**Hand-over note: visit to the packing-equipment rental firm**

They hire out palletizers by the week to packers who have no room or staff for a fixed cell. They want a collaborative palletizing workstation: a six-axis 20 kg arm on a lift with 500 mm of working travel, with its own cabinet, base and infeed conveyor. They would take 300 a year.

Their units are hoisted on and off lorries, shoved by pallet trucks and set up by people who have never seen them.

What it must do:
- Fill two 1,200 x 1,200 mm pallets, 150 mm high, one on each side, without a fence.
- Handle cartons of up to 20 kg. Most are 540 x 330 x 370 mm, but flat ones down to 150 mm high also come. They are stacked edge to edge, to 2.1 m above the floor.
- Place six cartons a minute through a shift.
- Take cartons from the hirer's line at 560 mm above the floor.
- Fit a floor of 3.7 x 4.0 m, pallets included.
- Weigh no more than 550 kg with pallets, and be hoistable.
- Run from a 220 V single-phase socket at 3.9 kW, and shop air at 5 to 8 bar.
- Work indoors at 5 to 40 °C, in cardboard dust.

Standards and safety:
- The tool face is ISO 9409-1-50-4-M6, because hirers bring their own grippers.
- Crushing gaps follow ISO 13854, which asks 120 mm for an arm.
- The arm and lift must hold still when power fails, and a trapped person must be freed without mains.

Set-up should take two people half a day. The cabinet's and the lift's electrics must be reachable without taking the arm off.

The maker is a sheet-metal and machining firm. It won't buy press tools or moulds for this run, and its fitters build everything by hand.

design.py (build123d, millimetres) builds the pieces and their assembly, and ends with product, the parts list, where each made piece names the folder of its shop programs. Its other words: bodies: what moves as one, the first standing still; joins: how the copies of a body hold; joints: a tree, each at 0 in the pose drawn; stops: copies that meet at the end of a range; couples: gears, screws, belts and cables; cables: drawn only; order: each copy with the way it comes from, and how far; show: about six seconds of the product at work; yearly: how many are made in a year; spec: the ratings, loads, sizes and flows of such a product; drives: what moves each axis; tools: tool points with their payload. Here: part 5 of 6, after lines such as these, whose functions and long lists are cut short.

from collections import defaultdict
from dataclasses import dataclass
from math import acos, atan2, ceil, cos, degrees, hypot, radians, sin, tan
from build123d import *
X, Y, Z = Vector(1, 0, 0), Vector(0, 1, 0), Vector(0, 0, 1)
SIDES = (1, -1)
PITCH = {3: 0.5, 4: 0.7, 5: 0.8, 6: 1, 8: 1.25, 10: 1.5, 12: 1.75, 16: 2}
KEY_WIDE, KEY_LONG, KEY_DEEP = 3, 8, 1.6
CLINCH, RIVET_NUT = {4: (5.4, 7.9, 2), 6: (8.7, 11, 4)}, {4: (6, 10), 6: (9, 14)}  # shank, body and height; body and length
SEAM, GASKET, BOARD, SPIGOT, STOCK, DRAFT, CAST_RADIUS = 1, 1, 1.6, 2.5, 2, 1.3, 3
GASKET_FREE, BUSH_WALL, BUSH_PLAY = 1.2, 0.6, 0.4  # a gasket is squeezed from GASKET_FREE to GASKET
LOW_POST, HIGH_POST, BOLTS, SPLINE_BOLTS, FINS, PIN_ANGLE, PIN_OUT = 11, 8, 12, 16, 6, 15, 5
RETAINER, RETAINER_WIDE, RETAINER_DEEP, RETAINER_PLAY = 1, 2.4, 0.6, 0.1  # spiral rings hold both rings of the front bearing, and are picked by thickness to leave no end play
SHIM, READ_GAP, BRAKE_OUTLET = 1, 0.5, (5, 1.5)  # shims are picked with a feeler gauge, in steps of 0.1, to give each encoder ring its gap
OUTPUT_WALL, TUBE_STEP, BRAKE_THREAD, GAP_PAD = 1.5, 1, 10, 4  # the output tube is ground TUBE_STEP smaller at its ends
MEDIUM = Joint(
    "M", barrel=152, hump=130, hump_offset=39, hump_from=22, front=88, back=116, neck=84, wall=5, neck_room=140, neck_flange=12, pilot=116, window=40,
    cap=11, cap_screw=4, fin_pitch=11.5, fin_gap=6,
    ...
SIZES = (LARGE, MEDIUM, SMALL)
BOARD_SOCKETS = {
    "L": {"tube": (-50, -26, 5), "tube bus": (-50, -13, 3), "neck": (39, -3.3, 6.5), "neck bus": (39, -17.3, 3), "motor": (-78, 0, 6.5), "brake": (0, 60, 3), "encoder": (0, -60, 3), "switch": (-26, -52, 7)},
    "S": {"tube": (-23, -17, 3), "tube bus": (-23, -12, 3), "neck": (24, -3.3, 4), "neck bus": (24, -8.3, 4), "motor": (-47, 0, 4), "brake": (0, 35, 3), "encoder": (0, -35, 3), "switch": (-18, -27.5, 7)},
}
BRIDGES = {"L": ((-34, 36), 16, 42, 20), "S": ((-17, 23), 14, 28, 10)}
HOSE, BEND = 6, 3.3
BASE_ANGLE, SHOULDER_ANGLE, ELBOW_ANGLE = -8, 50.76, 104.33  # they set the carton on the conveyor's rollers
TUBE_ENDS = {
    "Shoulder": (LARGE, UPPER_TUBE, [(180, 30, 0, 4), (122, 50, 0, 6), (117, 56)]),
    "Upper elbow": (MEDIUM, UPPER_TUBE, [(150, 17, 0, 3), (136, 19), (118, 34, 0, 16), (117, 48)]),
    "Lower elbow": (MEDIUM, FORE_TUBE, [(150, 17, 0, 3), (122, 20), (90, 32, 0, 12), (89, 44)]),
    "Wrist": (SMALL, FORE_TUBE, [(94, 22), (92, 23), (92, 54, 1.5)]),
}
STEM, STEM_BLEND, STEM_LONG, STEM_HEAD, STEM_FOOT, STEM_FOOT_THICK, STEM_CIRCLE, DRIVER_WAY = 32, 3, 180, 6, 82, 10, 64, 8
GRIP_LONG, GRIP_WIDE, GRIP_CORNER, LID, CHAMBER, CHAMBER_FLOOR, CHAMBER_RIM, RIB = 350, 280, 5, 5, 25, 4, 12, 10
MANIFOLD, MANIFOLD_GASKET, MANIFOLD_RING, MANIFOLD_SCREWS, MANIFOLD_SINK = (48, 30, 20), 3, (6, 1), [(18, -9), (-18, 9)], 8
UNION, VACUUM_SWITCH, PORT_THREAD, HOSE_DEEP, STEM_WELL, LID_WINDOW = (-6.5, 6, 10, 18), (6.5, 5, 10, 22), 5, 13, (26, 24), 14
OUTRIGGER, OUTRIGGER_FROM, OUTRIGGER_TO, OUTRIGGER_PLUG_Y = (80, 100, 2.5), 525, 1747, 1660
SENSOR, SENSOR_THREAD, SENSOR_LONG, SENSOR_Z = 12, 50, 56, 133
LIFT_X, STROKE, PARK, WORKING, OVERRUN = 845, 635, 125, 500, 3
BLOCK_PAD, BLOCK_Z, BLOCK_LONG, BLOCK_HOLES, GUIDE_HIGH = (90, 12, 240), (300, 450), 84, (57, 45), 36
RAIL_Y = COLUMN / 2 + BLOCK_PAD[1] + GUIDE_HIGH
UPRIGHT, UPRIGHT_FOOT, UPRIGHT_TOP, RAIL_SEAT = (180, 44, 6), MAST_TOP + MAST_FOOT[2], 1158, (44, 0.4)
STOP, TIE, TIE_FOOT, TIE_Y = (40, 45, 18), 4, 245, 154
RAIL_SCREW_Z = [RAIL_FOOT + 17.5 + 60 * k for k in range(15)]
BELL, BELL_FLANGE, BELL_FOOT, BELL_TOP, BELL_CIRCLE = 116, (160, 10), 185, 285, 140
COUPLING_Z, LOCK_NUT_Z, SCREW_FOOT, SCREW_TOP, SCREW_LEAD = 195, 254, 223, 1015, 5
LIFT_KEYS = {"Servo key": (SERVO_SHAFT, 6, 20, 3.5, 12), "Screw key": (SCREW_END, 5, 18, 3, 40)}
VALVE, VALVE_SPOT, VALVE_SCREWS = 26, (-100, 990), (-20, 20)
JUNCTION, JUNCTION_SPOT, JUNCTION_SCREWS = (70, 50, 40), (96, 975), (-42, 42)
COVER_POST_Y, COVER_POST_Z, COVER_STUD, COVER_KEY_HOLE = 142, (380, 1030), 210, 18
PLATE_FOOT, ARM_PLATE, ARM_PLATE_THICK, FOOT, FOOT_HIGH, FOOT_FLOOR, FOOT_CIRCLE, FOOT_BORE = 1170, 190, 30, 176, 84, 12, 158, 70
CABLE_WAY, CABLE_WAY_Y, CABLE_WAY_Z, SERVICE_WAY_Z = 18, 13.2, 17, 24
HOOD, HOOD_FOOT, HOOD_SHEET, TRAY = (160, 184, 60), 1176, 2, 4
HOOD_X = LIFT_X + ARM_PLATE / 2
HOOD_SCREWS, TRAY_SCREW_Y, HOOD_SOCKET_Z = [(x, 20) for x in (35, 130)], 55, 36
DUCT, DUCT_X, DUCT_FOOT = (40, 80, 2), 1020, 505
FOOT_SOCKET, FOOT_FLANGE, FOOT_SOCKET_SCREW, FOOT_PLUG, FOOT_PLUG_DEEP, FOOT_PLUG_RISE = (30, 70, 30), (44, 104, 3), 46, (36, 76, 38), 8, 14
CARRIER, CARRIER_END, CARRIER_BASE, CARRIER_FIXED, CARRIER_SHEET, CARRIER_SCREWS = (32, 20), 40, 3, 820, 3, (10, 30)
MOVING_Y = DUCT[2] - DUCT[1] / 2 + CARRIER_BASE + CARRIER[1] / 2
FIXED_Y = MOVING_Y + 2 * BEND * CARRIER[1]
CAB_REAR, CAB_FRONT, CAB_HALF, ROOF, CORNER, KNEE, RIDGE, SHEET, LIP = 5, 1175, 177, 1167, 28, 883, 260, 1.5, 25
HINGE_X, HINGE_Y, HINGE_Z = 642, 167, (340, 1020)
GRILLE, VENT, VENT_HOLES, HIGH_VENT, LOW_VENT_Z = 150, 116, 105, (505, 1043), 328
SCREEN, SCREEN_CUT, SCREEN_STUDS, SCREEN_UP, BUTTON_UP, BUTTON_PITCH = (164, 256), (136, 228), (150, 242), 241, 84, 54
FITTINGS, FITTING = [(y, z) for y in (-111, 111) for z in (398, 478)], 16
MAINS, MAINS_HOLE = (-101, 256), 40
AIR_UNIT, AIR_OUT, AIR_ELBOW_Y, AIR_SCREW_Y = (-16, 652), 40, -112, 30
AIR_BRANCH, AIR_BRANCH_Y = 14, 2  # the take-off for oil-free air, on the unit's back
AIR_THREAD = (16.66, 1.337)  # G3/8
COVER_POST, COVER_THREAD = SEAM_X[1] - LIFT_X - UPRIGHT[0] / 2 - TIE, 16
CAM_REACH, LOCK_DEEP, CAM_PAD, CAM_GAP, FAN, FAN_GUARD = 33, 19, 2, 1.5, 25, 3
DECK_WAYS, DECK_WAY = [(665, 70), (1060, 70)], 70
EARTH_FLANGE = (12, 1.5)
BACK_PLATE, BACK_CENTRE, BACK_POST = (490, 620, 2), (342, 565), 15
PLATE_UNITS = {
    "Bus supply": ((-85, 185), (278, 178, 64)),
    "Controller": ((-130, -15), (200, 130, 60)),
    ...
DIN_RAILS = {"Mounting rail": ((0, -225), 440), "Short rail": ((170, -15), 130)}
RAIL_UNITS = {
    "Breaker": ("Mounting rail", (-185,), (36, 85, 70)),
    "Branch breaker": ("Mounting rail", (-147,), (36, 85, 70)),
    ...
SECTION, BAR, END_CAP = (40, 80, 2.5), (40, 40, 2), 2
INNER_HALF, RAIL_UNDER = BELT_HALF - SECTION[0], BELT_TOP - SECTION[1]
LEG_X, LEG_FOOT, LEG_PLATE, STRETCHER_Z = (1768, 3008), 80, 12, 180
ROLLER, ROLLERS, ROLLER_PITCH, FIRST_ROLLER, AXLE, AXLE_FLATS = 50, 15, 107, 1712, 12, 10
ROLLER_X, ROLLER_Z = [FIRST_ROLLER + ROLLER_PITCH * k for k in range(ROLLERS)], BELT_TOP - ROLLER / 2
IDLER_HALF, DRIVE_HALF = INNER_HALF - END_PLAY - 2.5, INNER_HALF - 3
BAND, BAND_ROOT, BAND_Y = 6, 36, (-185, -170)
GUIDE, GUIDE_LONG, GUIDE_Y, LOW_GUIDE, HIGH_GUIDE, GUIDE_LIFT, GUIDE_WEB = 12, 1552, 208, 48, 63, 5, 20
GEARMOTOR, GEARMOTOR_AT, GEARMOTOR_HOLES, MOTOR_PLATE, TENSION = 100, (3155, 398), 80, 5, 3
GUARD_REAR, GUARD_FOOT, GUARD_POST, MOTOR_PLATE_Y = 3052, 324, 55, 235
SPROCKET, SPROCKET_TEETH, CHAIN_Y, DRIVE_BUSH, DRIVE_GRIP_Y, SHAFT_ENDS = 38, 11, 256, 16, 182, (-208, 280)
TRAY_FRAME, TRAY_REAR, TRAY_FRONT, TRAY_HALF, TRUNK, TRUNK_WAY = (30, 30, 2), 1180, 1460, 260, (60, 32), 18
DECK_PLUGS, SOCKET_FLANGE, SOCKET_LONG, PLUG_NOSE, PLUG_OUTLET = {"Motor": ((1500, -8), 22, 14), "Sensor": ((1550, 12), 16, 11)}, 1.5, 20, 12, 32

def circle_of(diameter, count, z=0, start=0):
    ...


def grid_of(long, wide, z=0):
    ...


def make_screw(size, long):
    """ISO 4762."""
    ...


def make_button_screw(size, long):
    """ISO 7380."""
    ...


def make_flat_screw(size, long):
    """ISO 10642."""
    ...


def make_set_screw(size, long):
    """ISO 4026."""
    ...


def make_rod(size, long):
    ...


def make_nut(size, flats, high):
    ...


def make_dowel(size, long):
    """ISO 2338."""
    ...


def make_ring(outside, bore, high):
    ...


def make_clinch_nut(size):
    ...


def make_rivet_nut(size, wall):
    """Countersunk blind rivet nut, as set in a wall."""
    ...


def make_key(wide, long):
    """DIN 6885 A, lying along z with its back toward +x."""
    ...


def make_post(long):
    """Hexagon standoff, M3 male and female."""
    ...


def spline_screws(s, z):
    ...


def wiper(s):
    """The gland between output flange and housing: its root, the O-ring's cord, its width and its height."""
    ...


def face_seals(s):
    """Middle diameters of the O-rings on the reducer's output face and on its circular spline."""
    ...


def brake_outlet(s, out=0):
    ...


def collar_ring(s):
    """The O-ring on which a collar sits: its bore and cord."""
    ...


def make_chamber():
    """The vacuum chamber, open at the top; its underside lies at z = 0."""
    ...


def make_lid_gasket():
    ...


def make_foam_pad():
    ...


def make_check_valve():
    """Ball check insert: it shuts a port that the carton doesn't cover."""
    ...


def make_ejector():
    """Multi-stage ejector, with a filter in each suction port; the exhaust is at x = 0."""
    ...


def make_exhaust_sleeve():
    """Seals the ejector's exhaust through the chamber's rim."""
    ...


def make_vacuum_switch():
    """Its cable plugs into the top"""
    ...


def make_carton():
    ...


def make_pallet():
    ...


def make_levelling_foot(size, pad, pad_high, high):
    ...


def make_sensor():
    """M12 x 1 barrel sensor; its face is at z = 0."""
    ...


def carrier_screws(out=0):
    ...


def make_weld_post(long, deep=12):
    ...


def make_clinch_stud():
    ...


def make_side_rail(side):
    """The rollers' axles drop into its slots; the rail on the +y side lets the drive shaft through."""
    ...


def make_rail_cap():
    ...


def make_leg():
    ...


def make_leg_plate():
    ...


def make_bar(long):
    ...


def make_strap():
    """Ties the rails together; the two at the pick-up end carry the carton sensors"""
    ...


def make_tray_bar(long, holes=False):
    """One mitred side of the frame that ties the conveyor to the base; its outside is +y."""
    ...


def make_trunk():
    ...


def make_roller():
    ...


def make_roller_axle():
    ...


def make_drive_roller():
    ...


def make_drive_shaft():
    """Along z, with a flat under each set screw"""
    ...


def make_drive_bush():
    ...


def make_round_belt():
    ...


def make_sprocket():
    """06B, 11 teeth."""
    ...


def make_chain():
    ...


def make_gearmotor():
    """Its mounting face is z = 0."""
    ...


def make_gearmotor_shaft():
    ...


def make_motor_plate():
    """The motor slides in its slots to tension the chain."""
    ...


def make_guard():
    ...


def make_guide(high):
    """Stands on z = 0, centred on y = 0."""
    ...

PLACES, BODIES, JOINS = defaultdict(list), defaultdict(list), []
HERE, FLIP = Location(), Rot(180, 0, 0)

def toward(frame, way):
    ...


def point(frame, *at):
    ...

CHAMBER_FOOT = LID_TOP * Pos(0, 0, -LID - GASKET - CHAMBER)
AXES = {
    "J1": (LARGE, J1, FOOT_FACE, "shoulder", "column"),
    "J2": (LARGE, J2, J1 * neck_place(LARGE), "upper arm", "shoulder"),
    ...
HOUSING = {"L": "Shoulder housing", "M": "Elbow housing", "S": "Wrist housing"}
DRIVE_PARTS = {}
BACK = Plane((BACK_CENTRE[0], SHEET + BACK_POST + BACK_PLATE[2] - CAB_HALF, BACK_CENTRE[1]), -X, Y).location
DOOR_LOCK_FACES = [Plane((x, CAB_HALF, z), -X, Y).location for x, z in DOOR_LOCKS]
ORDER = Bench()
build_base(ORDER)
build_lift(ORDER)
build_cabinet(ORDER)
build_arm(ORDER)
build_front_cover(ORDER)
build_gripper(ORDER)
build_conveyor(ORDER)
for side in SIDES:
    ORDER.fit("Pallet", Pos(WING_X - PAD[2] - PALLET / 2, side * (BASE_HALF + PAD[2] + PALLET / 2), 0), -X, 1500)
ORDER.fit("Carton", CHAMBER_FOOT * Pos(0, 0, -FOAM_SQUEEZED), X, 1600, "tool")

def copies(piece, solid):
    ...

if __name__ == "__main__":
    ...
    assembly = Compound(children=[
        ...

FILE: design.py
        *copies("Vacuum switch", make_vacuum_switch()),  # Vacuum switch
        *copies("Vacuum chamber", make_chamber()),  # Vacuum chamber
        *copies("Check valve", make_check_valve()),  # Check valve
        *copies("Ejector", make_ejector()),  # Ejector
        *copies("Exhaust sleeve", make_exhaust_sleeve()),  # Exhaust sleeve
        *copies("Foam pad", make_foam_pad()),  # Foam pad
        *copies("Lid gasket", make_lid_gasket()),  # Lid gasket
        *copies("Drive rail", make_side_rail(1)),  # Drive rail
        *copies("Rail cap", make_rail_cap()),  # Rail cap
        *copies("Leg", make_leg()),  # Leg
        *copies("Leg plate", make_leg_plate()),  # Leg plate
        *copies("Stretcher", make_bar(LEG_X[1] - LEG_X[0] - SECTION[1])),  # Stretcher
        *copies("Motor plate", make_motor_plate()),  # Motor plate
        *copies("Idle rail", make_side_rail(-1)),  # Idle rail
        *copies("Cross bar", make_bar(2 * INNER_HALF)),  # Cross bar
        *copies("Rail strap", make_strap()),  # Rail strap
        *copies("Cable trunk", make_trunk()),  # Cable trunk
        *copies("Tray end", make_tray_bar(2 * TRAY_HALF, holes=True)),  # Tray end
        *copies("Tray side", make_tray_bar(TRAY_FRONT - TRAY_REAR)),  # Tray side
        *copies("Conveyor foot", make_levelling_foot(12, 64, 28, 120)),  # Conveyor foot
        *copies("Carton sensor", make_sensor()),  # Carton sensor
        *copies("Drive bush", make_drive_bush()),  # Drive bush
        *copies("Roller axle", make_roller_axle()),  # Roller axle
        *copies("Roller", make_roller()),  # Roller
        *copies("Drive roller", make_drive_roller()),  # Drive roller
        *copies("Drive shaft", make_drive_shaft()),  # Drive shaft
        *copies("Round belt", make_round_belt()),  # Round belt
        *copies("Gearmotor", make_gearmotor()),  # Gearmotor
        *copies("Gearmotor shaft", make_gearmotor_shaft()),  # Gearmotor shaft
        *copies("Sprocket", make_sprocket()),  # Sprocket
        *copies("Chain", make_chain()),  # Chain
        *copies("Guard", make_guard()),  # Guard
        *copies("Guard post", make_weld_post(GUARD_POST)),  # Guard post
        *copies("Low guide", make_guide(LOW_GUIDE)),  # Low guide
        *copies("Guide spacer", make_ring(10, 4.3, GUIDE_LIFT)),  # Guide spacer
        *copies("High guide", make_guide(HIGH_GUIDE)),  # High guide
        *copies("Pallet", make_pallet()),  # Pallet
        *copies("Carton", make_carton()),  # Carton
        *copies("Button screw M4x6", make_button_screw(4, 6)),  # Button screw M4x6
        *copies("Button screw M4x8", make_button_screw(4, 8)),  # Button screw M4x8
        *copies("Button screw M6x14", make_button_screw(6, 14)),  # Button screw M6x14
        *copies("Button screw M6x16", make_button_screw(6, 16)),  # Button screw M6x16
        *copies("Button screw M6x20", make_button_screw(6, 20)),  # Button screw M6x20
        *copies("Clinch nut M4", make_clinch_nut(4)),  # Clinch nut M4
        *copies("Clinch nut M6", make_clinch_nut(6)),  # Clinch nut M6
        *copies("Clinch stud M5x10", make_clinch_stud()),  # Clinch stud M5x10
        *copies("Dowel 3x10", make_dowel(3, 10)),  # Dowel 3x10
        *copies("Dowel 3x16", make_dowel(3, 16)),  # Dowel 3x16
        *copies("Dowel 4x12", make_dowel(4, 12)),  # Dowel 4x12
        *copies("Dowel 4x18", make_dowel(4, 18)),  # Dowel 4x18
        *copies("Dowel 5x12", make_dowel(5, 12)),  # Dowel 5x12
        *copies("Dowel 5x14", make_dowel(5, 14)),  # Dowel 5x14
        *copies("Dowel 5x18", make_dowel(5, 18)),  # Dowel 5x18
        *copies("Dowel 6x8", make_dowel(6, 8)),  # Dowel 6x8
        *copies("Dowel 6x12", make_dowel(6, 12)),  # Dowel 6x12
        *copies("Dowel 6x16", make_dowel(6, 16)),  # Dowel 6x16
        *copies("Dowel 6x28", make_dowel(6, 28)),  # Dowel 6x28
        *copies("Dowel 8x20", make_dowel(8, 20)),  # Dowel 8x20
        *copies("Dowel 8x32", make_dowel(8, 32)),  # Dowel 8x32
        *copies("Dowel 8x50", make_dowel(8, 50)),  # Dowel 8x50
        *copies("Flat screw M3x16", make_flat_screw(3, 16)),  # Flat screw M3x16
        *copies("Flat screw M3x20", make_flat_screw(3, 20)),  # Flat screw M3x20
        *copies("Flat screw M3x25", make_flat_screw(3, 25)),  # Flat screw M3x25
        *copies("Flat screw M4x12", make_flat_screw(4, 12)),  # Flat screw M4x12
        *copies("Key", make_key(KEY_WIDE, KEY_LONG)),  # Key
        *copies("Nut M4", make_nut(4, 7, 3.2)),  # Nut M4
        *copies("Nut M5", make_nut(5, 8, 4.7)),  # Nut M5
        *copies("Nut M6", make_nut(6, 10, 5.2)),  # Nut M6
        *copies("Ring nut M16", make_nut(16, 21, 5)),  # Ring nut M16
        *copies("Ring nut M22", make_nut(22, 27, 5)),  # Ring nut M22
        *copies("Ring nut M40", make_nut(40, 46, 6)),  # Ring nut M40
        *copies("Rivet nut M4", make_rivet_nut(4, SECTION[2])),  # Rivet nut M4
        *copies("Rivet nut M6", make_rivet_nut(6, OUTRIGGER[2])),  # Rivet nut M6
        *copies("Rod M6x210", make_rod(6, COVER_STUD)),  # Rod M6x210
        *copies("Screw M3x6", make_screw(3, 6)),  # Screw M3x6
        *copies("Screw M3x10", make_screw(3, 10)),  # Screw M3x10
        *copies("Screw M3x12", make_screw(3, 12)),  # Screw M3x12
        *copies("Screw M3x16", make_screw(3, 16)),  # Screw M3x16
        *copies("Screw M3x25", make_screw(3, 25)),  # Screw M3x25
        *copies("Screw M3x30", make_screw(3, 30)),  # Screw M3x30
        *copies("Screw M3x50", make_screw(3, 50)),  # Screw M3x50
        *copies("Screw M3x60", make_screw(3, 60)),  # Screw M3x60
        *copies("Screw M4x6", make_screw(4, 6)),  # Screw M4x6
        *copies("Screw M4x8", make_screw(4, 8)),  # Screw M4x8
        *copies("Screw M4x16", make_screw(4, 16)),  # Screw M4x16
        *copies("Screw M4x30", make_screw(4, 30)),  # Screw M4x30
        *copies("Screw M4x35", make_screw(4, 35)),  # Screw M4x35
        *copies("Screw M5x8", make_screw(5, 8)),  # Screw M5x8
        *copies("Screw M5x10", make_screw(5, 10)),  # Screw M5x10
        *copies("Screw M5x16", make_screw(5, 16)),  # Screw M5x16
        *copies("Screw M5x25", make_screw(5, 25)),  # Screw M5x25
        *copies("Screw M5x45", make_screw(5, 45)),  # Screw M5x45
        *copies("Screw M5x55", make_screw(5, 55)),  # Screw M5x55
        *copies("Screw M5x75", make_screw(5, 75)),  # Screw M5x75
        *copies("Screw M6x10", make_screw(6, 10)),  # Screw M6x10
        *copies("Screw M6x16", make_screw(6, 16)),  # Screw M6x16
        *copies("Screw M6x20", make_screw(6, 20)),  # Screw M6x20
        *copies("Screw M6x25", make_screw(6, 25)),  # Screw M6x25
        *copies("Screw M6x50", make_screw(6, 50)),  # Screw M6x50
        *copies("Screw M6x65", make_screw(6, 65)),  # Screw M6x65
        *copies("Screw M6x90", make_screw(6, 90)),  # Screw M6x90
        *copies("Screw M8x20", make_screw(8, 20)),  # Screw M8x20
        *copies("Screw M10x25", make_screw(10, 25)),  # Screw M10x25
        *copies("Screw M10x40", make_screw(10, 40)),  # Screw M10x40
        *copies("Set screw M6x6", make_set_screw(6, 6)),  # Set screw M6x6
        *copies("Set screw M6x10", make_set_screw(6, 10)),  # Set screw M6x10
        *copies("Standoff M3x8", make_post(HIGH_POST)),  # Standoff M3x8
        *copies("Standoff M3x11", make_post(LOW_POST)),  # Standoff M3x11
        *copies("Reader shim", make_ring(6, 3.1, SHIM)),  # Reader shim
        *copies("Thin nut M12x1", make_nut(SENSOR, 18, 6)),  # Thin nut M12x1
    ])

# ================================================================ the pieces
SILVER, BLACK, WHITE = "#c9cacb paint", "#1d1d1d paint", "#eeeeec paint"
STEEL, PANEL, ALLOY = "mild steel S235", "steel DC01", "aluminium 6061-T6"


def made(material, finish, *names):
    return {name: {"folder": name.lower().replace(" ", "_"), "material": material, "finish": finish} for name in names}


def thread(male, size, start, end, pitch=None):
    return {"male": male, "d": size, "pitch": pitch or PITCH[size], "from": list(Vector(start)), "to": list(Vector(end))}


def tapped(points, size, deep, way=Z, pitch=None):
    return [thread(False, size, p, Vector(p) - Vector(way) * deep, pitch) for p in points]


def stud(size, z0, z1, pitch=None):
    return [thread(True, size, (0, 0, z0), (0, 0, z1), pitch)]


def bought(name, finish, grams, material="steel", threads=None, **more):
    return {"bought": name, "finish": finish, "material": material, "grams": grams, **({"threads": threads} if threads else {}), **more}


def standard_parts():
    codes = {"Screw": "ISO4762", "Button screw": "ISO7380", "Flat screw": "ISO10642", "Set screw": "ISO4026", "Rod": "ROD", "Nut": "ISO4032", "Thin nut": "ISO4035", "Dowel": "ISO2338", "Clinch nut": "CLINCH"}
    return {name: {"bought": f"{codes[kind]} {size}"} for name in PLACES for kind, _, size in [name.rpartition(" ")] if kind in codes and size[-1].isdigit()}


# grams: flexspline, circular spline, wave generator, stator, rotor, front bearing, rear bearing, tail bearing, brake, wave washer; then the brake's torque
CATALOGUE = {"L": (1800, 2500, 650, 1350, 480, 130, 125, 8, 1150, 3, 9), "M": (1150, 1400, 350, 720, 230, 110, 75, 7, 700, 2, 4), "S": (280, 360, 90, 315, 87, 30, 26, 6, 200, 1, 1.5)}


def joint_pieces(s):
    n = " " + s.name
    flex, spline, wave, stator, rotor, front, rear, tail, brake, washer, torque = CATALOGUE[s.name]
    gear = f"strain wave reducer SHG-{s.gear}-{s.ratio}-2SH with crossed roller bearing, wave generator bored {s.wave_seat} to order"
    motor, holding = f"frameless servo motor {s.stator} mm 48 V {s.watts} W", f"spring-applied brake 24 V {torque} Nm, rear lead"
    pieces = {
        **made("aluminium A356", SILVER, HOUSING[s.name]),
        **made(ALLOY, SILVER, "Cap" + n),
        **made("rubber EPDM", "grey rubber", "Cap gasket" + n),
        **made(ALLOY, "aluminium", "Output flange" + n, "Front flange" + n, "Motor case" + n, "Rear flange" + n, "Heat block" + n),
        **made("alloy steel 42CrMo4", "steel", "Rotor shaft" + n),
        **made("stainless steel 304", "stainless steel", "Output tube" + n),
        "Flexspline" + n: bought(gear, "steel", flex),
        "Circular spline" + n: bought(gear, "blackened steel", spline, threads=tapped(spline_screws(s, s.gear_top), s.bolt, 2.8 * s.bolt)),
        "Wave generator" + n: bought(gear, "steel", wave),
        "Stator" + n: bought(motor, "copper", stator),
        "Rotor" + n: bought(motor, "blackened steel", rotor),
        "Brake" + n: bought(holding, "zinc steel", brake, threads=tapped(circle_of(s.post_circle, 3, s.brake_top, 60), 3, 8)),
        "Brake disc" + n: bought(holding, "blackened steel", round(brake / 12)),
        **{name + n: bought("rotary shaft seal {}x{}x{} NBR".format(*size), "black rubber", round(size[1] / 4), "rubber NBR") for name, size in (("Shaft seal", s.seal), ("Nose seal", s.nose_seal))},
        "Gap pad " + s.board: bought("thermal gap pad {}x{}x{}, 6 W/mK".format(*BRIDGES[s.board][2:], GAP_PAD), "grey rubber", round(BRIDGES[s.board][3] / 2.5), "silicone"),
        "Lead grommet" + n: bought(f"grommet sleeve for a {s.lead} mm lead", "black rubber", 0.3, "silicone"),
        "Cable bush" + n: bought(f"flanged cable bush for a {s.tube_bore:g} mm hole", "white plastic", 0.5, "PA6"),
        "Wave washer" + n: bought(f"wave washer for {s.rear_bearing[1]} mm bearing, 2.5 free", "blackened steel", washer, "spring steel"),
        "Motor ring" + n: bought(f"magnetic encoder ring, bore {s.tail}, 17 bit", "dark grey plastic", round(s.tail * 0.6)),
        "Output ring" + n: bought(f"magnetic encoder ring, bore {s.tube}, 20 bit absolute", "dark grey plastic", round(s.tube * 0.5)),
        "Encoder reader" + n: bought(f"dual encoder read head board {s.post_circle + 8} mm, 3.3 V", "#1f4fa0 plastic", round(s.post_circle / 4), "FR4"),
        "Spline O-ring" + n: {"bought": f"ORING {face_seals(s)[1] - s.cord:g}x{s.cord:g}"},
        "Output O-ring" + n: {"bought": f"ORING {face_seals(s)[0] - s.cord:g}x{s.cord:g}"},
        "Wiper O-ring" + n: {"bought": "ORING {:g}x{:g}".format(*wiper(s))},
        "Wiper ring" + n: bought(f"PTFE channel seal for a {s.mouth} mm bore, on a {wiper(s)[1]:g} mm O-ring", "grey plastic", round(s.mouth / 70, 1), "PTFE", flexible=True),
        "Collar O-ring" + n: {"bought": "ORING {:g}x{:g}".format(*collar_ring(s))},
        **{f"{seat} retainer{n}": bought(f"spiral retaining ring for a {size} mm {seat.lower()}, {RETAINER} thick, graded", "steel", round(size / 17, 1), "spring steel", flexible=True)
           for seat, size in zip(("Shaft", "Bore"), s.front_bearing)},
        "Ring shim" + n: bought(f"shim ring {s.tube}x{s.tube + 3}, 0.2 to 1.8 thick", "steel", round(s.tube / 26, 1)),
    }
    for end, bearing, grams in (("Front", s.front_bearing, front), ("Rear", s.rear_bearing, rear), ("Tail", s.tail_bearing, tail)):
        for ring, share in (("inner", 0.35), ("outer", 0.65)):
            pieces[f"{end} bearing {ring}{n}"] = bought("ball bearing {3}-2RS {0}x{1}x{2}".format(*bearing), "steel", round(grams * share))
    return pieces


GUIDE_UNIT, SCREW_UNIT, SUPPORT_UNIT = "linear guide HGW25CA, rail tapped from below", "ball screw 2505 with flange nut", "flanged ball screw support bearing, bore 20, pilot 57"
SERVO, AIR, LAMP, LOCK = "servo motor 80 frame 220 V 750 W with brake and encoder", "filter, regulator and oiler G3/8", "dome signal lamp 24 V 2 W", "quarter-turn lock M22"
ISOLATOR, HINGE, IDLER, GEARED = "isolator handle, red on yellow", "concealed weld-on hinge", f"grooved conveyor roller {ROLLER}x{2 * IDLER_HALF:g} with ball bearings", "brushless geared motor 220 V 120 W 25:1 with brake and encoder"
M12, M22, CAM = stud(SENSOR, 0, -SENSOR_THREAD, 1), stud(22, 0, -28, 1.5), "cranked lock cam 41 mm with rubber pad"
FOOT_CONNECTOR = "modular connector with locking lever and crimp contacts: 48 V 70 A, 25 A and 16 A, signals, and a coupling for 6 mm hose"
DECK_CONNECTORS = {"Motor": "hybrid motor connector 250 V 8 A with earth, panel socket M22 and angled plug", "Sensor": "sensor connector M12 24 V, panel socket M16 and angled plug for two cables"}
PIECES = {
    **standard_parts(),
    **{name: entry for s in SIZES for name, entry in joint_pieces(s).items()},
    **made(STEEL, BLACK, "Deck", "Left skirt", "Right skirt", "Rear skirt", "Front skirt", "Long beam", "Cross beam", "Foot lug", "Wing beam", "Mast plate", "Pallet pad", "Sensor hatch",
           "Column", "Column skirt", "Column cap", "Nut bar", "Block pad", "Arm plate", "Hood tray", "Hood", "Cable duct"),
    **made(STEEL, "#c4c4c0 paint", "Outrigger", "Shoe"),
    **made(STEEL, "grey paint", "Upright", "Upright foot", "Tie"),
    **made(STEEL, "blackened steel", "Stop block"),
    **made(PANEL, WHITE, "Door wall", "Vent wall", "Door frame", "Door", "Door rib", "Roof", "Partition", "Bay cover", "Front cover", "Front roof", "End frame", "End panel", "Cable trunk", "Guard"),
    **made("galvanised steel DX51D", "zinc steel", "Back plate", "Carrier bracket"),
    **made(STEEL, WHITE, "Drive rail", "Idle rail", "Rail cap", "Leg", "Leg plate", "Stretcher", "Cross bar", "Rail strap", "Tray end", "Tray side", "Motor plate"),
    **made("steel C45", "steel", "Drive shaft"),
    **made("HDPE", "#8fdc7e plastic", "Low guide", "High guide"),
    **made("aluminium A356", SILVER, "Elbow corner"),
    **made(ALLOY, SILVER, *(end + " collar" for end in TUBE_ENDS), "Tool flange"),
    **made(ALLOY, "aluminium", *(end + " socket" for end in TUBE_ENDS), "Motor bell", "Manifold"),
    **made(ALLOY, BLACK, "Upper arm tube", "Forearm tube", "Foot", "Stem", "Gripper lid", "Vacuum chamber"),
    **made("rubber EPDM", "black rubber", "Lid gasket"),
    **made("foam", "#151515 foam", "Foam pad", "Manifold gasket"),
    **made("FR4", "green plastic", "Drive board L", "Drive board S"),  # the switch socket is used in the last wrist only, and the lamp is read with the cap off
    "Key": bought("parallel key DIN 6885 A 3x3x8", "steel", 0.5),
    "Reader shim": bought("shim ring DIN 988 3x6, 0.5 to 1.5 thick", "steel", 0.2),
    **{name: bought(f"parallel key DIN 6885 A {wide}x{wide}x{long}", "steel", round(wide * wide * long / 135)) for name, (_, wide, long, _, _) in LIFT_KEYS.items()},
    **{f"Standoff M3x{long}": bought(f"hexagon standoff M3x{long}, male and female", "brass", long / 6, "brass", stud(3, 0, -6) + tapped([(0, 0, long)], 3, 6)) for long in (LOW_POST, HIGH_POST)},
    **{f"Ring nut M{size}": bought(f"panel nut M{size}x1.5", "zinc steel", size // 2, threads=[thread(False, size, (0, 0, 0), (0, 0, high), 1.5)]) for size, high in ((16, 5), (22, 5), (40, 6))},
    **{f"Rivet nut M{size}": bought(f"countersunk blind rivet nut M{size}, grip 1.5 to 3", "zinc steel", size - 3, threads=[thread(False, size, (0, 0, -5), (0, 0, -long))], set=True) for size, (_, long) in RIVET_NUT.items()},
    "Exhaust sleeve": bought("rubber sleeve 8x12.6x17", "black rubber", 1.5, "rubber NBR"),
    "Check valve": bought("ball check valve insert 8 mm", "brass", 3, "brass"),
    "Ejector": bought("multi-stage vacuum ejector 6 bar with silencer and suction filters", "grey plastic", 80, "PA6-GF30"),
    "Vacuum switch": bought("vacuum switch M5 24 V, 0 to -100 kPa, with plug", "black plastic", 8, "PA6", stud(VACUUM_SWITCH[1], 0, -PORT_THREAD)),
    "Hose union": bought("push-in fitting M6 for 6 mm hose, inner hexagon, sealed thread", "chrome", 5, "brass", stud(UNION[1], 0, -PORT_THREAD)),
    "Air nipple": bought("stem nipple M6 for a 6 mm push-in port, sealed thread", "chrome", 6, "brass", stud(6, 0, -PORT_THREAD)),
    "Manifold O-ring": {"bought": "ORING {}x{}".format(*MANIFOLD_RING)},
    "Base foot": bought("levelling foot M16x114 with locking patch", "zinc steel", 550, threads=stud(16, 16, 130)),
    "Conveyor foot": bought("levelling foot M12x92 with locking patch", "chrome", 330, threads=stud(12, 28, 120)),
    "Plug": bought("blanking plug 40 mm", "dark grey plastic", 6, "TPE"),
    "Pallet sensor": bought("diffuse photoelectric sensor M12 24 V, with plug", "chrome", 25, "brass", M12),
    "Carton sensor": bought("diffuse photoelectric sensor M12 24 V, 100 mm", "chrome", 25, "brass", M12),
    "Lift switch": bought("inductive safety sensor M12 24 V, 4 mm, two outputs", "chrome", 25, "brass", M12),
    "Guide rail": bought(GUIDE_UNIT, "steel", 2830, threads=tapped([(0, RAIL_Y, z) for z in RAIL_SCREW_Z], 6, 13, Y)),
    "Guide block": bought(GUIDE_UNIT, "steel", 590),
    "Ball screw": bought(SCREW_UNIT, "steel", 2740, threads=stud(20, LOCK_NUT_Z - 3, LOCK_NUT_Z + 13, 1)),
    "Ball nut": bought(SCREW_UNIT, "steel", 380),
    "Support housing": bought(SUPPORT_UNIT, "blackened steel", 620),
    "Support sleeve": bought(SUPPORT_UNIT, "steel", 150),
    "Lock nut": bought("precision lock nut M20x1", "blackened steel", 40, threads=[thread(False, 20, (0, 0, 0), (0, 0, 11), 1)]),
    "Coupling": bought("jaw coupling 40x50, bores 19 and 17 with keyways", "aluminium", 140, "aluminium",
                       [t for shaft, wide, _, deep, z in LIFT_KEYS.values() for t in tapped([(20, 0, z)], 6, 20 - shaft / 2 + deep - wide - 0.3, X)]),
    "Buffer": bought("polyurethane buffer 40x9x8, 90 Shore A", "black rubber", 3.5, "TPU"),
    "Carrier end": bought("end piece with tie comb, for an energy chain 32x20 R66", "black plastic", 18, "PA6", tapped(carrier_screws(), 4, CARRIER_BASE + 3, Y)),
    "Foot socket": bought(FOOT_CONNECTOR, "grey plastic", 120, "PC"),
    "Foot plug": bought(FOOT_CONNECTOR, "grey plastic", 130, "PC"),
    "Lift servo": bought(SERVO, "black paint", 3500),
    "Lift servo shaft": bought(SERVO, "steel", 120),
    "Valve": bought("3/2 solenoid valve 24 V 3 W, normally open", "aluminium", 220, "aluminium"),
    "Tool socket": bought("panel socket M16 with cap, 24 V tool signals", "black plastic", 30, "PA6", stud(FITTING, 0, -14, 1.5)),
    "Service socket": bought("service connector housing with cover", "black paint", 120, "aluminium"),
    "Hinge leaf": bought(HINGE, "steel", 45),
    "Hinge neck": bought(HINGE, "steel", 90),
    "Back post": bought("weld standoff M6x15", "steel", 10, threads=tapped([(0, 0, BACK_POST)], 6, 12)),
    "Cover post": bought("weld standoff M6x26", "steel", 22, threads=tapped([(0, 0, COVER_POST)], 6, COVER_THREAD)),
    "Guard post": bought("weld standoff M6x55", "steel", 46, threads=tapped([(0, 0, GUARD_POST)], 6, 12)),
    "Clinch stud M5x10": {"bought": "STUD M5x10", "finish": WHITE},
    "Earth stud": bought("flanged earthing weld stud M5x10, nickel plated, with painting cap", "chrome", 3, threads=stud(5, EARTH_FLANGE[1], EARTH_FLANGE[1] + 10)),
    "Earth lug": bought("ring terminal M5, 4 mm2", "tin", 0.5, "copper"),
    "Toothed washer": bought("serrated lock washer DIN 6798 A 5.3", "zinc steel", 0.3, "spring steel"),
    "Deck grommet": bought("open grommet for a 70 mm hole", "black rubber", 12, "rubber EPDM"),
    "Trunk grommet": bought("open grommet for an 18 mm hole", "black rubber", 2, "rubber EPDM"),
    **{name + half: bought(kind, "chrome", grams * size // 16, "brass", threads) for name, kind in DECK_CONNECTORS.items() for _, size, _ in [DECK_PLUGS[name]]
       for half, grams, threads in ((" socket", 20, stud(size, 0, -SOCKET_LONG, 1.5)), (" plug", 40, None))},
    "Junction box": bought("junction box with keyed sockets, 48 V 100 A and 24 V", "grey plastic", 130, "PC"),
    "Lamp base": bought(LAMP, "black plastic", 35, "PC", M22),
    "Lamp dome": bought(LAMP, "#d8dadc plastic", 10, "PC"),
    "Selector": bought("key selector switch 22 mm 24 V, two channels", "black plastic", 30, "PA6", M22),
    "Push button": bought("push button 22 mm 24 V", "chrome", 35, "brass", M22),
    "Stop button": bought("emergency stop button 22 mm, two channels, 24 V", "#d81e1e plastic", 40, "PA6", M22),
    "Touch screen": bought("touch screen panel 24 V 12 W", "#202226 plastic", 1100, "PC", [thread(True, 4, p, p - Z * 9) for p in grid_of(*SCREEN_STUDS)]),
    # one fitting takes the shop's air; the other three are spares for other grippers, and lead nowhere inside
    "Air fitting": bought("bulkhead air fitting M16 with quick-release nipple", "chrome", 110, "brass", stud(FITTING, 0, -16, 1.5)),
    "Mains inlet": bought("mains inlet M40 220 V 20 A with sealing cap", WHITE, 45, "PA6", stud(MAINS_HOLE, 0, -16, 1.5)),
    "Air unit": bought(AIR, "#1440c8 paint", 520, "aluminium", tapped([(0, k * AIR_SCREW_Y, 0) for k in SIDES], 5, 11, -X)),
    "Air knob": bought(AIR, "black plastic", 40, "ABS"),
    "Oiler dome": bought(AIR, "black plastic", 8, "PC"),
    "Air bowl": bought(AIR, "aluminium", 60, "aluminium"),
    "Air drain": bought(AIR, "black plastic", 6, "ABS"),
    "Air clamp": bought(AIR, "aluminium", 12, "aluminium"),
    "Outlet plug": bought(AIR, "chrome", 60, "brass"),
    "Gauge plug": bought(AIR, "chrome", 11, "brass"),
    "Air elbow": bought(AIR, "chrome", 110, "brass", [thread(True, AIR_THREAD[0], (0, AIR_ELBOW_Y - AIR_UNIT[0], 0), (-16, AIR_ELBOW_Y - AIR_UNIT[0], 0), AIR_THREAD[1])]),
    "Bulkhead nut": bought("bulkhead nut G3/8", "brass", 9, "brass", tapped([(0, 0, 5)], AIR_THREAD[0], 5, Z, AIR_THREAD[1])),
    "Grille": bought("filter grille 150x150 with mat and brass inserts", "#dcdcd2 plastic", 140, "ABS", tapped(grid_of(VENT_HOLES, VENT_HOLES), 4, 6, -Z)),
    "Fan": bought("fan 120x120x25 24 V 4 W", "black plastic", 160, "PBT-GF30"),
    "Fan guard": bought("finger guard for a 120 mm fan", "black plastic", 20, "ABS"),
    "Lock housing": bought(LOCK, "chrome", 35, "zinc", stud(22, 0, 1 - LOCK_DEEP, 1.5)),
    "Lock insert": bought(LOCK, "black paint", 18, "zinc", tapped([(0, 0, -LOCK_DEEP - 2.5)], 5, 9.5, -Z)),
    "Lock cam": bought(CAM, "zinc steel", 22),
    "Cam pad": bought(CAM, "black rubber", 0.5, "rubber EPDM"),
    "Isolator plate": bought(ISOLATOR, "#f0d000 plastic", 35, "PA6", stud(22, 0, -12, 1.5)),
    "Isolator knob": bought(ISOLATOR, "#d81e1e plastic", 25, "PA6"),
    "Isolator switch": bought("isolator switch, two poles, 220 V 32 A", "grey plastic", 140, "PA6", tapped([(0, 0, 0)], 22, 13, Z, 1.5)),
    **{name: bought(f"mounting rail EN 60715 35x7.5, {long} long", "zinc steel", round(long * 0.32)) for name, (_, long) in DIN_RAILS.items()},
    "Bus supply": bought("power supply 220 V to 48 V 3000 W, 150 % for 3 s", "aluminium", 4000, "aluminium"),
    "Controller": bought("robot controller 24 V 40 W", "dark grey paint", 1600, "aluminium"),
    "Lift drive": bought("servo drive 220 V 750 W with safe torque off and safe limits of position and speed", "black plastic", 1300, "PC"),
    "Conveyor drive": bought("positioning drive 220 V 200 W with safe torque off and brake output", "black plastic", 800, "PC"),
    "Brake shunt": bought("braking shunt regulator 48 V 300 W", "aluminium", 550, "aluminium"),
    "Mains filter": bought("mains filter 220 V 20 A", "zinc steel", 450),
    "Breaker": bought("circuit breaker with 30 mA residual current trip, two poles, 220 V C20, with rail clip", "white plastic", 220, "PA6"),
    "Branch breaker": bought("circuit breaker, two poles, 220 V C6, with rail clip", "white plastic", 220, "PA6"),
    **{name + " breaker": bought(f"circuit breaker 48 V DC C{amps}, with rail clip", "white plastic", 110, "PA6") for name, amps in (("Shoulder", 50), ("Elbow", 20), ("Wrist", 16))},
    "Release unit": bought("brake release unit with battery, 48 V 1 A for brakes and 24 V, with rail clip", "dark grey plastic", 650, "PC"),
    "Logic supply": bought("power supply 220 V to 24 V 240 W, with rail clip", "aluminium", 950, "aluminium"),
    "Safety relay": bought("safety relay 24 V, two channels, scanner input, five safe outputs, with rail clip", "#f0d000 plastic", 200, "PA6"),
    "Contactor": bought("contactor 48 V DC 100 A, coil 24 V, with rail clip", "dark grey plastic", 420, "PA6"),
    "IO module": bought("field bus IO module 24 V, with rail clip", "#4a78b0 plastic", 230, "PA6"),
    "Terminal row": bought("terminal blocks with earth terminals and a 1.6 A fuse terminal, with rail clip", "grey plastic", 160, "PA6"),
    "Roller": bought(IDLER, "#232323 paint", 850),
    "Roller axle": bought(IDLER, "zinc steel", 370),
    "Drive roller": bought(f"grooved drive roller {ROLLER}x{2 * DRIVE_HALF}, bore {AXLE}", "#232323 paint", 1250, threads=tapped([(0, ROLLER / 2, DRIVE_GRIP_Y)], 6, (ROLLER - AXLE) / 2, Y)),
    "Drive bush": bought("flanged sintered bronze bush 12x16x10", "bronze", 9, "sintered bronze"),
    "Round belt": bought(f"round belt {BAND} mm, polyurethane", "black rubber", 11, "TPU"),
    "Gearmotor": bought(GEARED, "black paint", 5200, "aluminium", tapped(grid_of(GEARMOTOR_HOLES, GEARMOTOR_HOLES), 6, 14)),
    "Gearmotor shaft": bought(GEARED, "steel", 60),
    "Sprocket": bought("sprocket 06B 11 teeth, bore 12", "blackened steel", 60, threads=tapped([(0, 12, 11)], 6, 6, Y)),
    "Chain": bought("roller chain 06B, 42 links with connecting link", "blackened steel", 110),
    "Guide spacer": bought("spacer 4.3x10x5", "white plastic", 0.4, "PA6"),
    "Pallet": bought("plastic pallet 1200x1200", "#2c2c2a plastic", 22000, "HDPE", prop=True),
    "Carton": bought("corrugated carton", "#c3a26e card", 700, "card", prop=True),
}


# ================================================================ axes and drives
def axis_of(frame, sense=1):
    return {"at": frame.position, "axis": toward(frame, Z) * sense}


# the sense of each axis against its housing's z, its range from this pose, and rated torque, peak torque and speed
# Rated is the reducer's limit for the cubic mean of a cycle, and peak its limit for every start and stop. The housings take no larger reducers.
# The motors are rated 6, 2.9 and 0.95 Nm, which at 70 % give 670, 325 and 66 Nm behind the reducers; J1 to J3 reach the last quarter of their speed at part load.
# With 20 kg at a pallet's far corner J2 holds 630 Nm and J3 290, for a second; that cycle's mean is 490 and 240. The controller counts the mean, and refuses a path or a dwell that would pass it.
# Stretched level, which no pallet asks, J2 holds 775 Nm and J3 345. The wrist keeps the plate down, where J4 holds 40 Nm and 2 m/s2 sideways add 22.
# The controller also keeps gripper and carton off the forearm and the cabinet, which the full ranges would reach.
AXIS_DATA = {
    "J1": (1, (-180 - BASE_ANGLE, 180 - BASE_ANGLE), 585, 840, 120),
    "J2": (1, (-110 - SHOULDER_ANGLE, 110 - SHOULDER_ANGLE), 585, 840, 120),
    "J3": (1, (-155 - ELBOW_ANGLE, 155 - ELBOW_ANGLE), 280, 480, 125),
    "J4": (-1, (-180, 180), 64, 107, 180),
    "J5": (-1, (-180, 180), 64, 107, 180),
    "J6": (1, (-360, 360), 64, 107, 180),
}
JOINTS = [
    {"name": "lift", "type": "slide", "on": "station", "moves": "column", "at": [LIFT_X, RAIL_Y - 13, BLOCK_Z[0]], "axis": Z, "range": [0, STROKE]},
    {"name": "lift screw", "type": "hinge", "on": "station", "moves": "lift screw", "at": [LIFT_X, 0, BELL_TOP], "axis": Z},
    {"name": "gearmotor", "type": "hinge", "on": "station", "moves": "gearmotor", "at": [GEARMOTOR_AT[0], MOTOR_PLATE_Y - 10, GEARMOTOR_AT[1]], "axis": Y},
    *({"name": f"roller {k}", "type": "hinge", "on": "station", "moves": f"roller {k}", "at": [x, 0, ROLLER_Z], "axis": Y} for k, x in enumerate(ROLLER_X, 1)),
    {"name": "door", "type": "hinge", "on": "station", "moves": "door", "at": [HINGE_X, HINGE_Y, HINGE_Z[0]], "axis": -Z, "range": [0, 100], "after": {"lock 1": 90, "lock 2": 90}, "holds_by": "hand"},
    # a stop inside each lock ends its turn at 90 degrees
    *({"name": f"lock {k}", "type": "hinge", "on": "door", "moves": f"lock {k}", **axis_of(face), "holds_by": [f"Cam pad-{k + 2}", "Door frame-1"]} for k, face in enumerate(DOOR_LOCK_FACES, 1)),
]
COUPLES = [
    {"follows": "lift screw", "drive": "lift", "ratio": -360 / SCREW_LEAD, "between": ["Ball screw-1", "Ball nut-1"], "unit": True},
    {"follows": f"roller {ROLLERS}", "drive": "gearmotor", "between": ["Sprocket-1", "Sprocket-2"], "belt": "Chain-1"},
    *({"follows": f"roller {k}", "drive": f"roller {k + 1}", "between": [f"Roller-{k}", f"Roller-{k + 1}" if k + 1 < ROLLERS else "Drive roller-1"], "belt": f"Round belt-{k}"} for k in range(ROLLERS - 1, 0, -1)),
]
# Lift: 2.4 Nm on a 5 mm lead gives 2700 N against 1300. Conveyor: 115 rpm gives 0.3 m/s; a round belt slips at about 48 N, which spares a finger, and two cartons ask 34 N at the drive's ramp of 0.3 m/s2.
# The first carton sensor slows the carton to 0.05 m/s within 146 of the 214 mm to the second. From there the drive counts 68 mm at that creep, with the belts' stretch steady, and its brake holds the carton for the pick.
DRIVES = [
    {"joint": "lift", "by": ["Lift servo-1", "Lift servo shaft-1"], "rated": 2700, "peak": 5400, "speed": 200, "brake": True},
    {"joint": "gearmotor", "by": ["Gearmotor-1", "Gearmotor shaft-1"], "rated": 8, "peak": 12, "speed": 690, "brake": True},
]
for name, (sense, span, rated, peak, speed) in AXIS_DATA.items():
    size, frame, _, body, out_body = AXES[name]
    carried = name in ("J1", "J2")  # here the housing turns on its output; further out the output turns in its housing
    on, moves = (out_body, body) if carried else (body, out_body)
    JOINTS += [{"name": name, "type": "hinge", "on": on, "moves": moves, **axis_of(frame * Pos(0, 0, size.plate + 10), sense), "range": list(span)},
               {"name": name + " rotor", "type": "hinge", "on": body, "moves": name + " rotor", **axis_of(frame * Pos(0, 0, size.front_top), sense)}]
    COUPLES.append({"follows": name + " rotor", "drive": name, "ratio": size.ratio if carried else -size.ratio, "between": DRIVE_PARTS[name][1], "unit": True})
    DRIVES.append({"joint": name, "by": DRIVE_PARTS[name][0], "rated": rated, "peak": peak, "speed": speed, "brake": True})


# ================================================================ cables and hoses
CABLES, TAKEN = [], defaultdict(int)
POWER, SIGNAL, AIR_HOSE, EARTH_WIRE = "black rubber", "grey plastic", "#2a7de1 plastic", "#9acd32 plastic"


@dataclass
class Strand:
    """One of the lines that lie side by side up the lift and through the arm, each free to twist."""

    diameter: float
    finish: str
    way: tuple  # in the arm plate: the cable way's side, and the spot in it
    angle: float = 0  # round the hollow shafts
    lane: float = 0  # in a bulkhead's window


STRANDS = {
    "service": Strand(3, SIGNAL, ()),
    "wrist": Strand(5.5, POWER, (-1, -3.1, -1.8), 300, -12.5),  # two twisted pairs of 0.75 mm2, thin wall: a core to each of the plug's four power contacts
    "minus": Strand(6, POWER, (-1, 3.1, -1.8), 240, -6.4),  # a single core of 10 mm2
    "bus": Strand(5, SIGNAL, (-1, 0, 3.8), 180),  # four cores of 0.25 mm2: a pair for CAN, 24 V and the brakes' line; no 0 V core, and the screen is earthed in the cabinet only
    "plus": Strand(6, POWER, (1, -3.1, -1.8), 120, -0.2),
    "hose": Strand(HOSE, AIR_HOSE, (1, 0, 3.6), 60, 13),
    "elbow": Strand(6.5, POWER, (1, 3.3, -1.8), 0, 6.8),  # a twisted pair of 2.5 mm2, thin wall
    "tool": Strand(4, SIGNAL, ()),
}
FEEDS = {"plus": "Shoulder breaker", "minus": "Shoulder breaker", "elbow": "Elbow breaker", "wrist": "Wrist breaker"}


def on(body, frame, *points):
    return [(body, point(frame, p)) for p in points]


def way(diameter, corners):
    """Points and directions along a way whose corners are rounded to BEND diameters."""
    (first, start), (last, end) = corners[0], corners[-1]
    through = [[first, start, (corners[1][1] - start).normalized()]]
    for (_, before), (body, corner), (_, after) in zip(corners, corners[1:], corners[2:]):
        into, out = (corner - before).normalized(), (after - corner).normalized()
        angle, radius = into.get_angle(out), BEND * diameter
        normal, parts = into.cross(out).normalized(), 1 + int(angle / 31)
        inward = normal.cross(into) * radius
        centre = corner - into * radius * tan(radians(angle / 2)) + inward
        for k in range(parts + 1):
            swing = Axis((0, 0, 0), normal), angle * k / parts
            if (centre - inward.rotate(*swing) - through[-1][1]).length > 1:
                through.append([body, centre - inward.rotate(*swing), into.rotate(*swing)])
    return through[: -1 if (end - through[-1][1]).length < 1 else None] + [[last, end, (end - corners[-2][1]).normalized()]]


def cable(diameter, finish, *stretches):
    """Between two stretches the cable hangs free."""
    CABLES.append({"d": diameter, "finish": finish, "through": [p for corners in stretches for p in way(diameter, corners)]})


def socket_of(s, name):
    return Vector(BOARD_SOCKETS[s.board][name]) + Z * (s.board_z + BOARD)


def window_x(s):
    return (s.case / 2 + s.barrel / 2 - s.wall) / 2


def in_shaft(axis, name, z):
    s, frame, _, body, _ = AXES[axis]
    return on(body, frame, circle_of(s.tube_bore - BUSH_PLAY - 2 * BUSH_WALL - 9, 1, z, STRANDS[name].angle)[0])


def before_shaft(axis, name, deep=0):
    """Where a strand turns into the hollow shaft: in the link on the joint's output, by default over that housing's window."""
    s, out_body = AXES[axis][0], AXES[axis][4]
    return [(out_body, in_shaft(axis, name, -(deep or s.neck - window_x(s)))[0][1])]


def from_tube(axis, name, socket="tube", y=0):
    """From the hollow shaft over to a socket."""
    s, frame, _, body, _ = AXES[axis]
    return in_shaft(axis, name, s.board_z + BOARD + 12) + on(body, frame, socket_of(s, socket) + Y * y)


def to_neck(axis, socket="neck", y=0):
    """From a socket into the bulkhead's window, and down to the neck's axis."""
    s, frame, _, body, _ = AXES[axis]
    mouth = socket_of(s, socket) + Y * y
    return on(body, frame, mouth, (window_x(s), mouth.Y, mouth.Z), (window_x(s), mouth.Y, s.front))


def through(axis, name):
    """From the hollow shaft over the board, and down through the window to the neck's axis."""
    (s, frame, _, body, _), strand = AXES[axis], STRANDS[name]
    top, y = s.rim - strand.diameter / 2, min(strand.lane, s.window / 2 - 4.5)
    return in_shaft(axis, name, top) + on(body, frame, (window_x(s), y, top), (window_x(s), y, s.front))


def to_next(axis, name, run):
    """A run toward the neck that ends in the shaft of the joint on that neck."""
    return run[:-1] + before_shaft(axis, name)


def joint_leads(axis):
    s, frame, _, body, _ = AXES[axis]
    winding = s.stator_bore / 2 + 0.365 * (s.stator - s.stator_bore)
    outlet = brake_outlet(s, BRAKE_OUTLET[1])
    for name, diameter, start, out in (("motor", s.lead, [Vector(-winding, 0, s.lead_z)], -X), ("brake", 2, [outlet, outlet + Z * 7], Y),
                                       ("encoder", 1.5, [Vector(0, -s.post_circle / 2 - 2, s.reader_z + BOARD + 2)], -Y)):
        mouth = socket_of(s, name)
        turn_in = mouth + out * BEND * diameter
        cable(diameter, POWER if name == "motor" else SIGNAL, on(body, frame, *start, (turn_in.X, turn_in.Y, start[-1].Z), turn_in, mouth))


def carrier_spot(name):
    """Its place in the energy chain's fixed end; the moving end shows it mirrored."""
    k = list(STRANDS).index(name)
    return Vector(DUCT_X + 7 * (k // 2) - 10.5, 7 * (k % 2) - 3.5)


def up_the_lift(name, start, onward):
    """From the junction box or the valve, through the energy chain and up the duct to the foot's socket; and, as a line of its own, onward from the plug."""
    strand, (x, y, _) = STRANDS[name], carrier_spot(name)
    fixed = [(x, FIXED_Y + y, z) for z in (CARRIER_FIXED + CARRIER_END + 14, DUCT_FOOT)]
    moving = [(x, MOVING_Y - y, z) for z in (DUCT_FOOT, HOOD_FOOT + TRAY - FOOT_SOCKET[2])]
    cable(strand.diameter, strand.finish, on("station", HERE, *start, *fixed), on("column", HERE, *moving))
    cable(strand.diameter, strand.finish, onward)


def from_plug(y, z):
    """Down from the foot's plug to a cable way of the arm plate."""
    x = DUCT_X - FOOT_PLUG[0] / 2
    return on("column", HERE, (x, y, z + FOOT_PLUG_RISE), (x - 10, y, z + FOOT_PLUG_RISE), (HOOD_X + 14, y, z))


def into_foot(name):
    side, y, z = STRANDS[name].way
    y, z = side * CABLE_WAY_Y + y, PLATE_FOOT + CABLE_WAY_Z + z
    return from_plug(y, z) + on("column", HERE, (LIFT_X, y, z)) + before_shaft("J1", name, 20)

def arm_cables():
    mast, box_z = LIFT_X + UPRIGHT[0] / 2 + TIE, JUNCTION_SPOT[1] - JUNCTION[0] / 2

    def from_box(name):
        k = list(STRANDS).index(name)
        return [(mast + 26 + 8 * (k // 4), JUNCTION_SPOT[0] + 10 * (k % 4) - 15, box_z - z) for z in (0, 14)]

    def to_elbow(name):
        return into_foot(name) + to_next("J2", name, through("J1", name)) + through("J2", name)

    def to_wrist(name):
        return to_elbow(name) + through("J3", name)[::-1] + before_shaft("J3", name, MEDIUM.front)

    hanging, rising = [(DUCT_X, FIXED_Y, z) for z in (CARRIER_FIXED, DUCT_FOOT)], [(DUCT_X, MOVING_Y, z) for z in (DUCT_FOOT - 2, DUCT_FOOT)]
    cable(CARRIER[1], "black plastic", on("station", HERE, *hanging), on("column", HERE, *rising))
    for name, y in (("plus", 3.1), ("minus", -3.1)):
        up_the_lift(name, from_box(name), into_foot(name) + from_tube("J1", name, y=y))
        cable(STRANDS[name].diameter, POWER, to_next("J2", name, to_neck("J1", y=y)) + from_tube("J2", name, y=y))
    up_the_lift("elbow", from_box("elbow"), to_elbow("elbow") + to_neck("J3")[::-1])
    up_the_lift("wrist", from_box("wrist"), to_wrist("wrist") + to_neck("J4")[::-1])
    up_the_lift("bus", from_box("bus"), into_foot("bus") + from_tube("J1", "bus", "tube bus"))
    bus = STRANDS["bus"].diameter
    cable(bus, SIGNAL, to_next("J2", "bus", to_neck("J1", "neck bus")) + from_tube("J2", "bus", "tube bus"))
    cable(bus, SIGNAL, to_neck("J2", "neck bus") + to_neck("J3", "neck bus")[::-1])
    cable(bus, SIGNAL, from_tube("J3", "bus", "tube bus")[::-1] + before_shaft("J3", "bus", MEDIUM.front) + to_neck("J4", "neck bus")[::-1])
    for near, far in (("J4", "J5"), ("J5", "J6")):
        for name, socket in (("wrist", ""), ("bus", " bus")):
            cable(STRANDS[name].diameter, STRANDS[name].finish, to_next(near, name, to_neck(far, "neck" + socket)) + from_tube(near, name, "tube" + socket))
    ends = {"hose": (UNION[0], UNION[3] - HOSE_DEEP), "wrist": (VACUUM_SWITCH[0], VACUUM_SWITCH[3])}
    plugs = {name: on("tool", CHAMBER_FOOT, *((x, 0, CHAMBER_FLOOR + MANIFOLD[2] + z) for z in (STEM_LONG / 2, end))) for name, (x, end) in ends.items()}
    cable(3, SIGNAL, from_tube("J6", "wrist", "switch")[::-1] + before_shaft("J6", "wrist") + plugs["wrist"])
    outlet, front = Vector(mast + 13, VALVE_SPOT[0], VALVE_SPOT[1] - 44), carrier_spot("hose").X
    wrist = [p for axis in ("J5", "J6") for p in through(axis, "hose")[1::-1] + before_shaft(axis, "hose")]
    up_the_lift("hose", [outlet, outlet - Z * 40, *((x, FIXED_Y - 45, outlet.Z - 40) for x in (outlet.X, front))], to_wrist("hose") + through("J4", "hose")[::-1] + before_shaft("J4", "hose") + wrist + plugs["hose"])
    behind, over = CAB_FRONT - 16, VALVE_SPOT[1] + 90
    shop, inlet, branch = Vector(behind, *FITTINGS[1]), Vector(behind, AIR_ELBOW_Y, AIR_UNIT[1]), Vector(behind, AIR_UNIT[0] + AIR_BRANCH_Y, AIR_UNIT[1])
    cable(8, AIR_HOSE, on("station", HERE, shop, shop - X * 40, inlet - X * 40, inlet))
    cable(HOSE, AIR_HOSE, on("station", HERE, branch, branch - X * 50, (behind - 50, outlet.Y, over), (outlet.X, outlet.Y, over), outlet + Z * 88))
    service_z, tool_z = PLATE_FOOT + SERVICE_WAY_Z, HOOD_FOOT + HOOD_SOCKET_Z
    y, z = CABLE_WAY_Y + 4, PLATE_FOOT + CABLE_WAY_Z + 3
    up_the_lift("service", from_box("service"), from_plug(y, z) + on("column", HERE, (LIFT_X + 30, y, z), (LIFT_X, y, service_z), (LIFT_X, ARM_PLATE / 2, service_z)))
    up_the_lift("tool", from_box("tool"), on("column", HERE, (DUCT_X + FOOT_PLUG[0] / 2, 0, tool_z), (HOOD_X + HOOD[0] - 14, 0, tool_z)))
    for axis in AXES:
        joint_leads(axis)


def terminal(name, copy=0):
    """The next free terminal of a unit on the back plate."""
    k = TAKEN[name, copy] = TAKEN[name, copy] + 1
    column, row = (k + 1) // 2, (-1) ** k
    if name in PLATE_UNITS:
        (u, v), (wide, high, deep) = PLATE_UNITS[name]
        return point(BACK, u - wide / 2 + 2 + 9.5 * column, v - high / 2 + 22 + 9 * row, deep)
    rail, spots, (wide, high, deep) = RAIL_UNITS[name]
    return point(BACK, spots[copy] - wide / 2 + 6 * column, DIN_RAILS[rail][0][1] + (high / 2 - 7) * row, deep - 14)


def wire(diameter, finish, lead, end):
    """From the points of lead, across the front of the units, to a terminal."""
    lane = 20 + 9 * (len(CABLES) % 13)
    free, corners = lead[-1], list(lead)
    if abs(lane - free.Y) > 2.5 * BEND * diameter:
        corners.append(Vector(free.X, lane, free.Z))
    cable(diameter, finish, on("station", HERE, *corners, (end.X, lane, end.Z), end))


def under_deck(spot, from_front=True):
    """Down the front way, under the beams and up the rear way; each cable has its own spot in the ways."""
    (rear, y), (front, _) = DECK_WAYS
    dx, dy = 12 * (spot % 4) - 18, 12 * (spot // 4) - 18
    down = [Vector(front - dx, y + dy, 70 + dx)] if from_front else []
    return down + [Vector(rear + dx, y + dy, 70 + dx), Vector(rear + dx, y + dy, 300 + 15 * spot)]
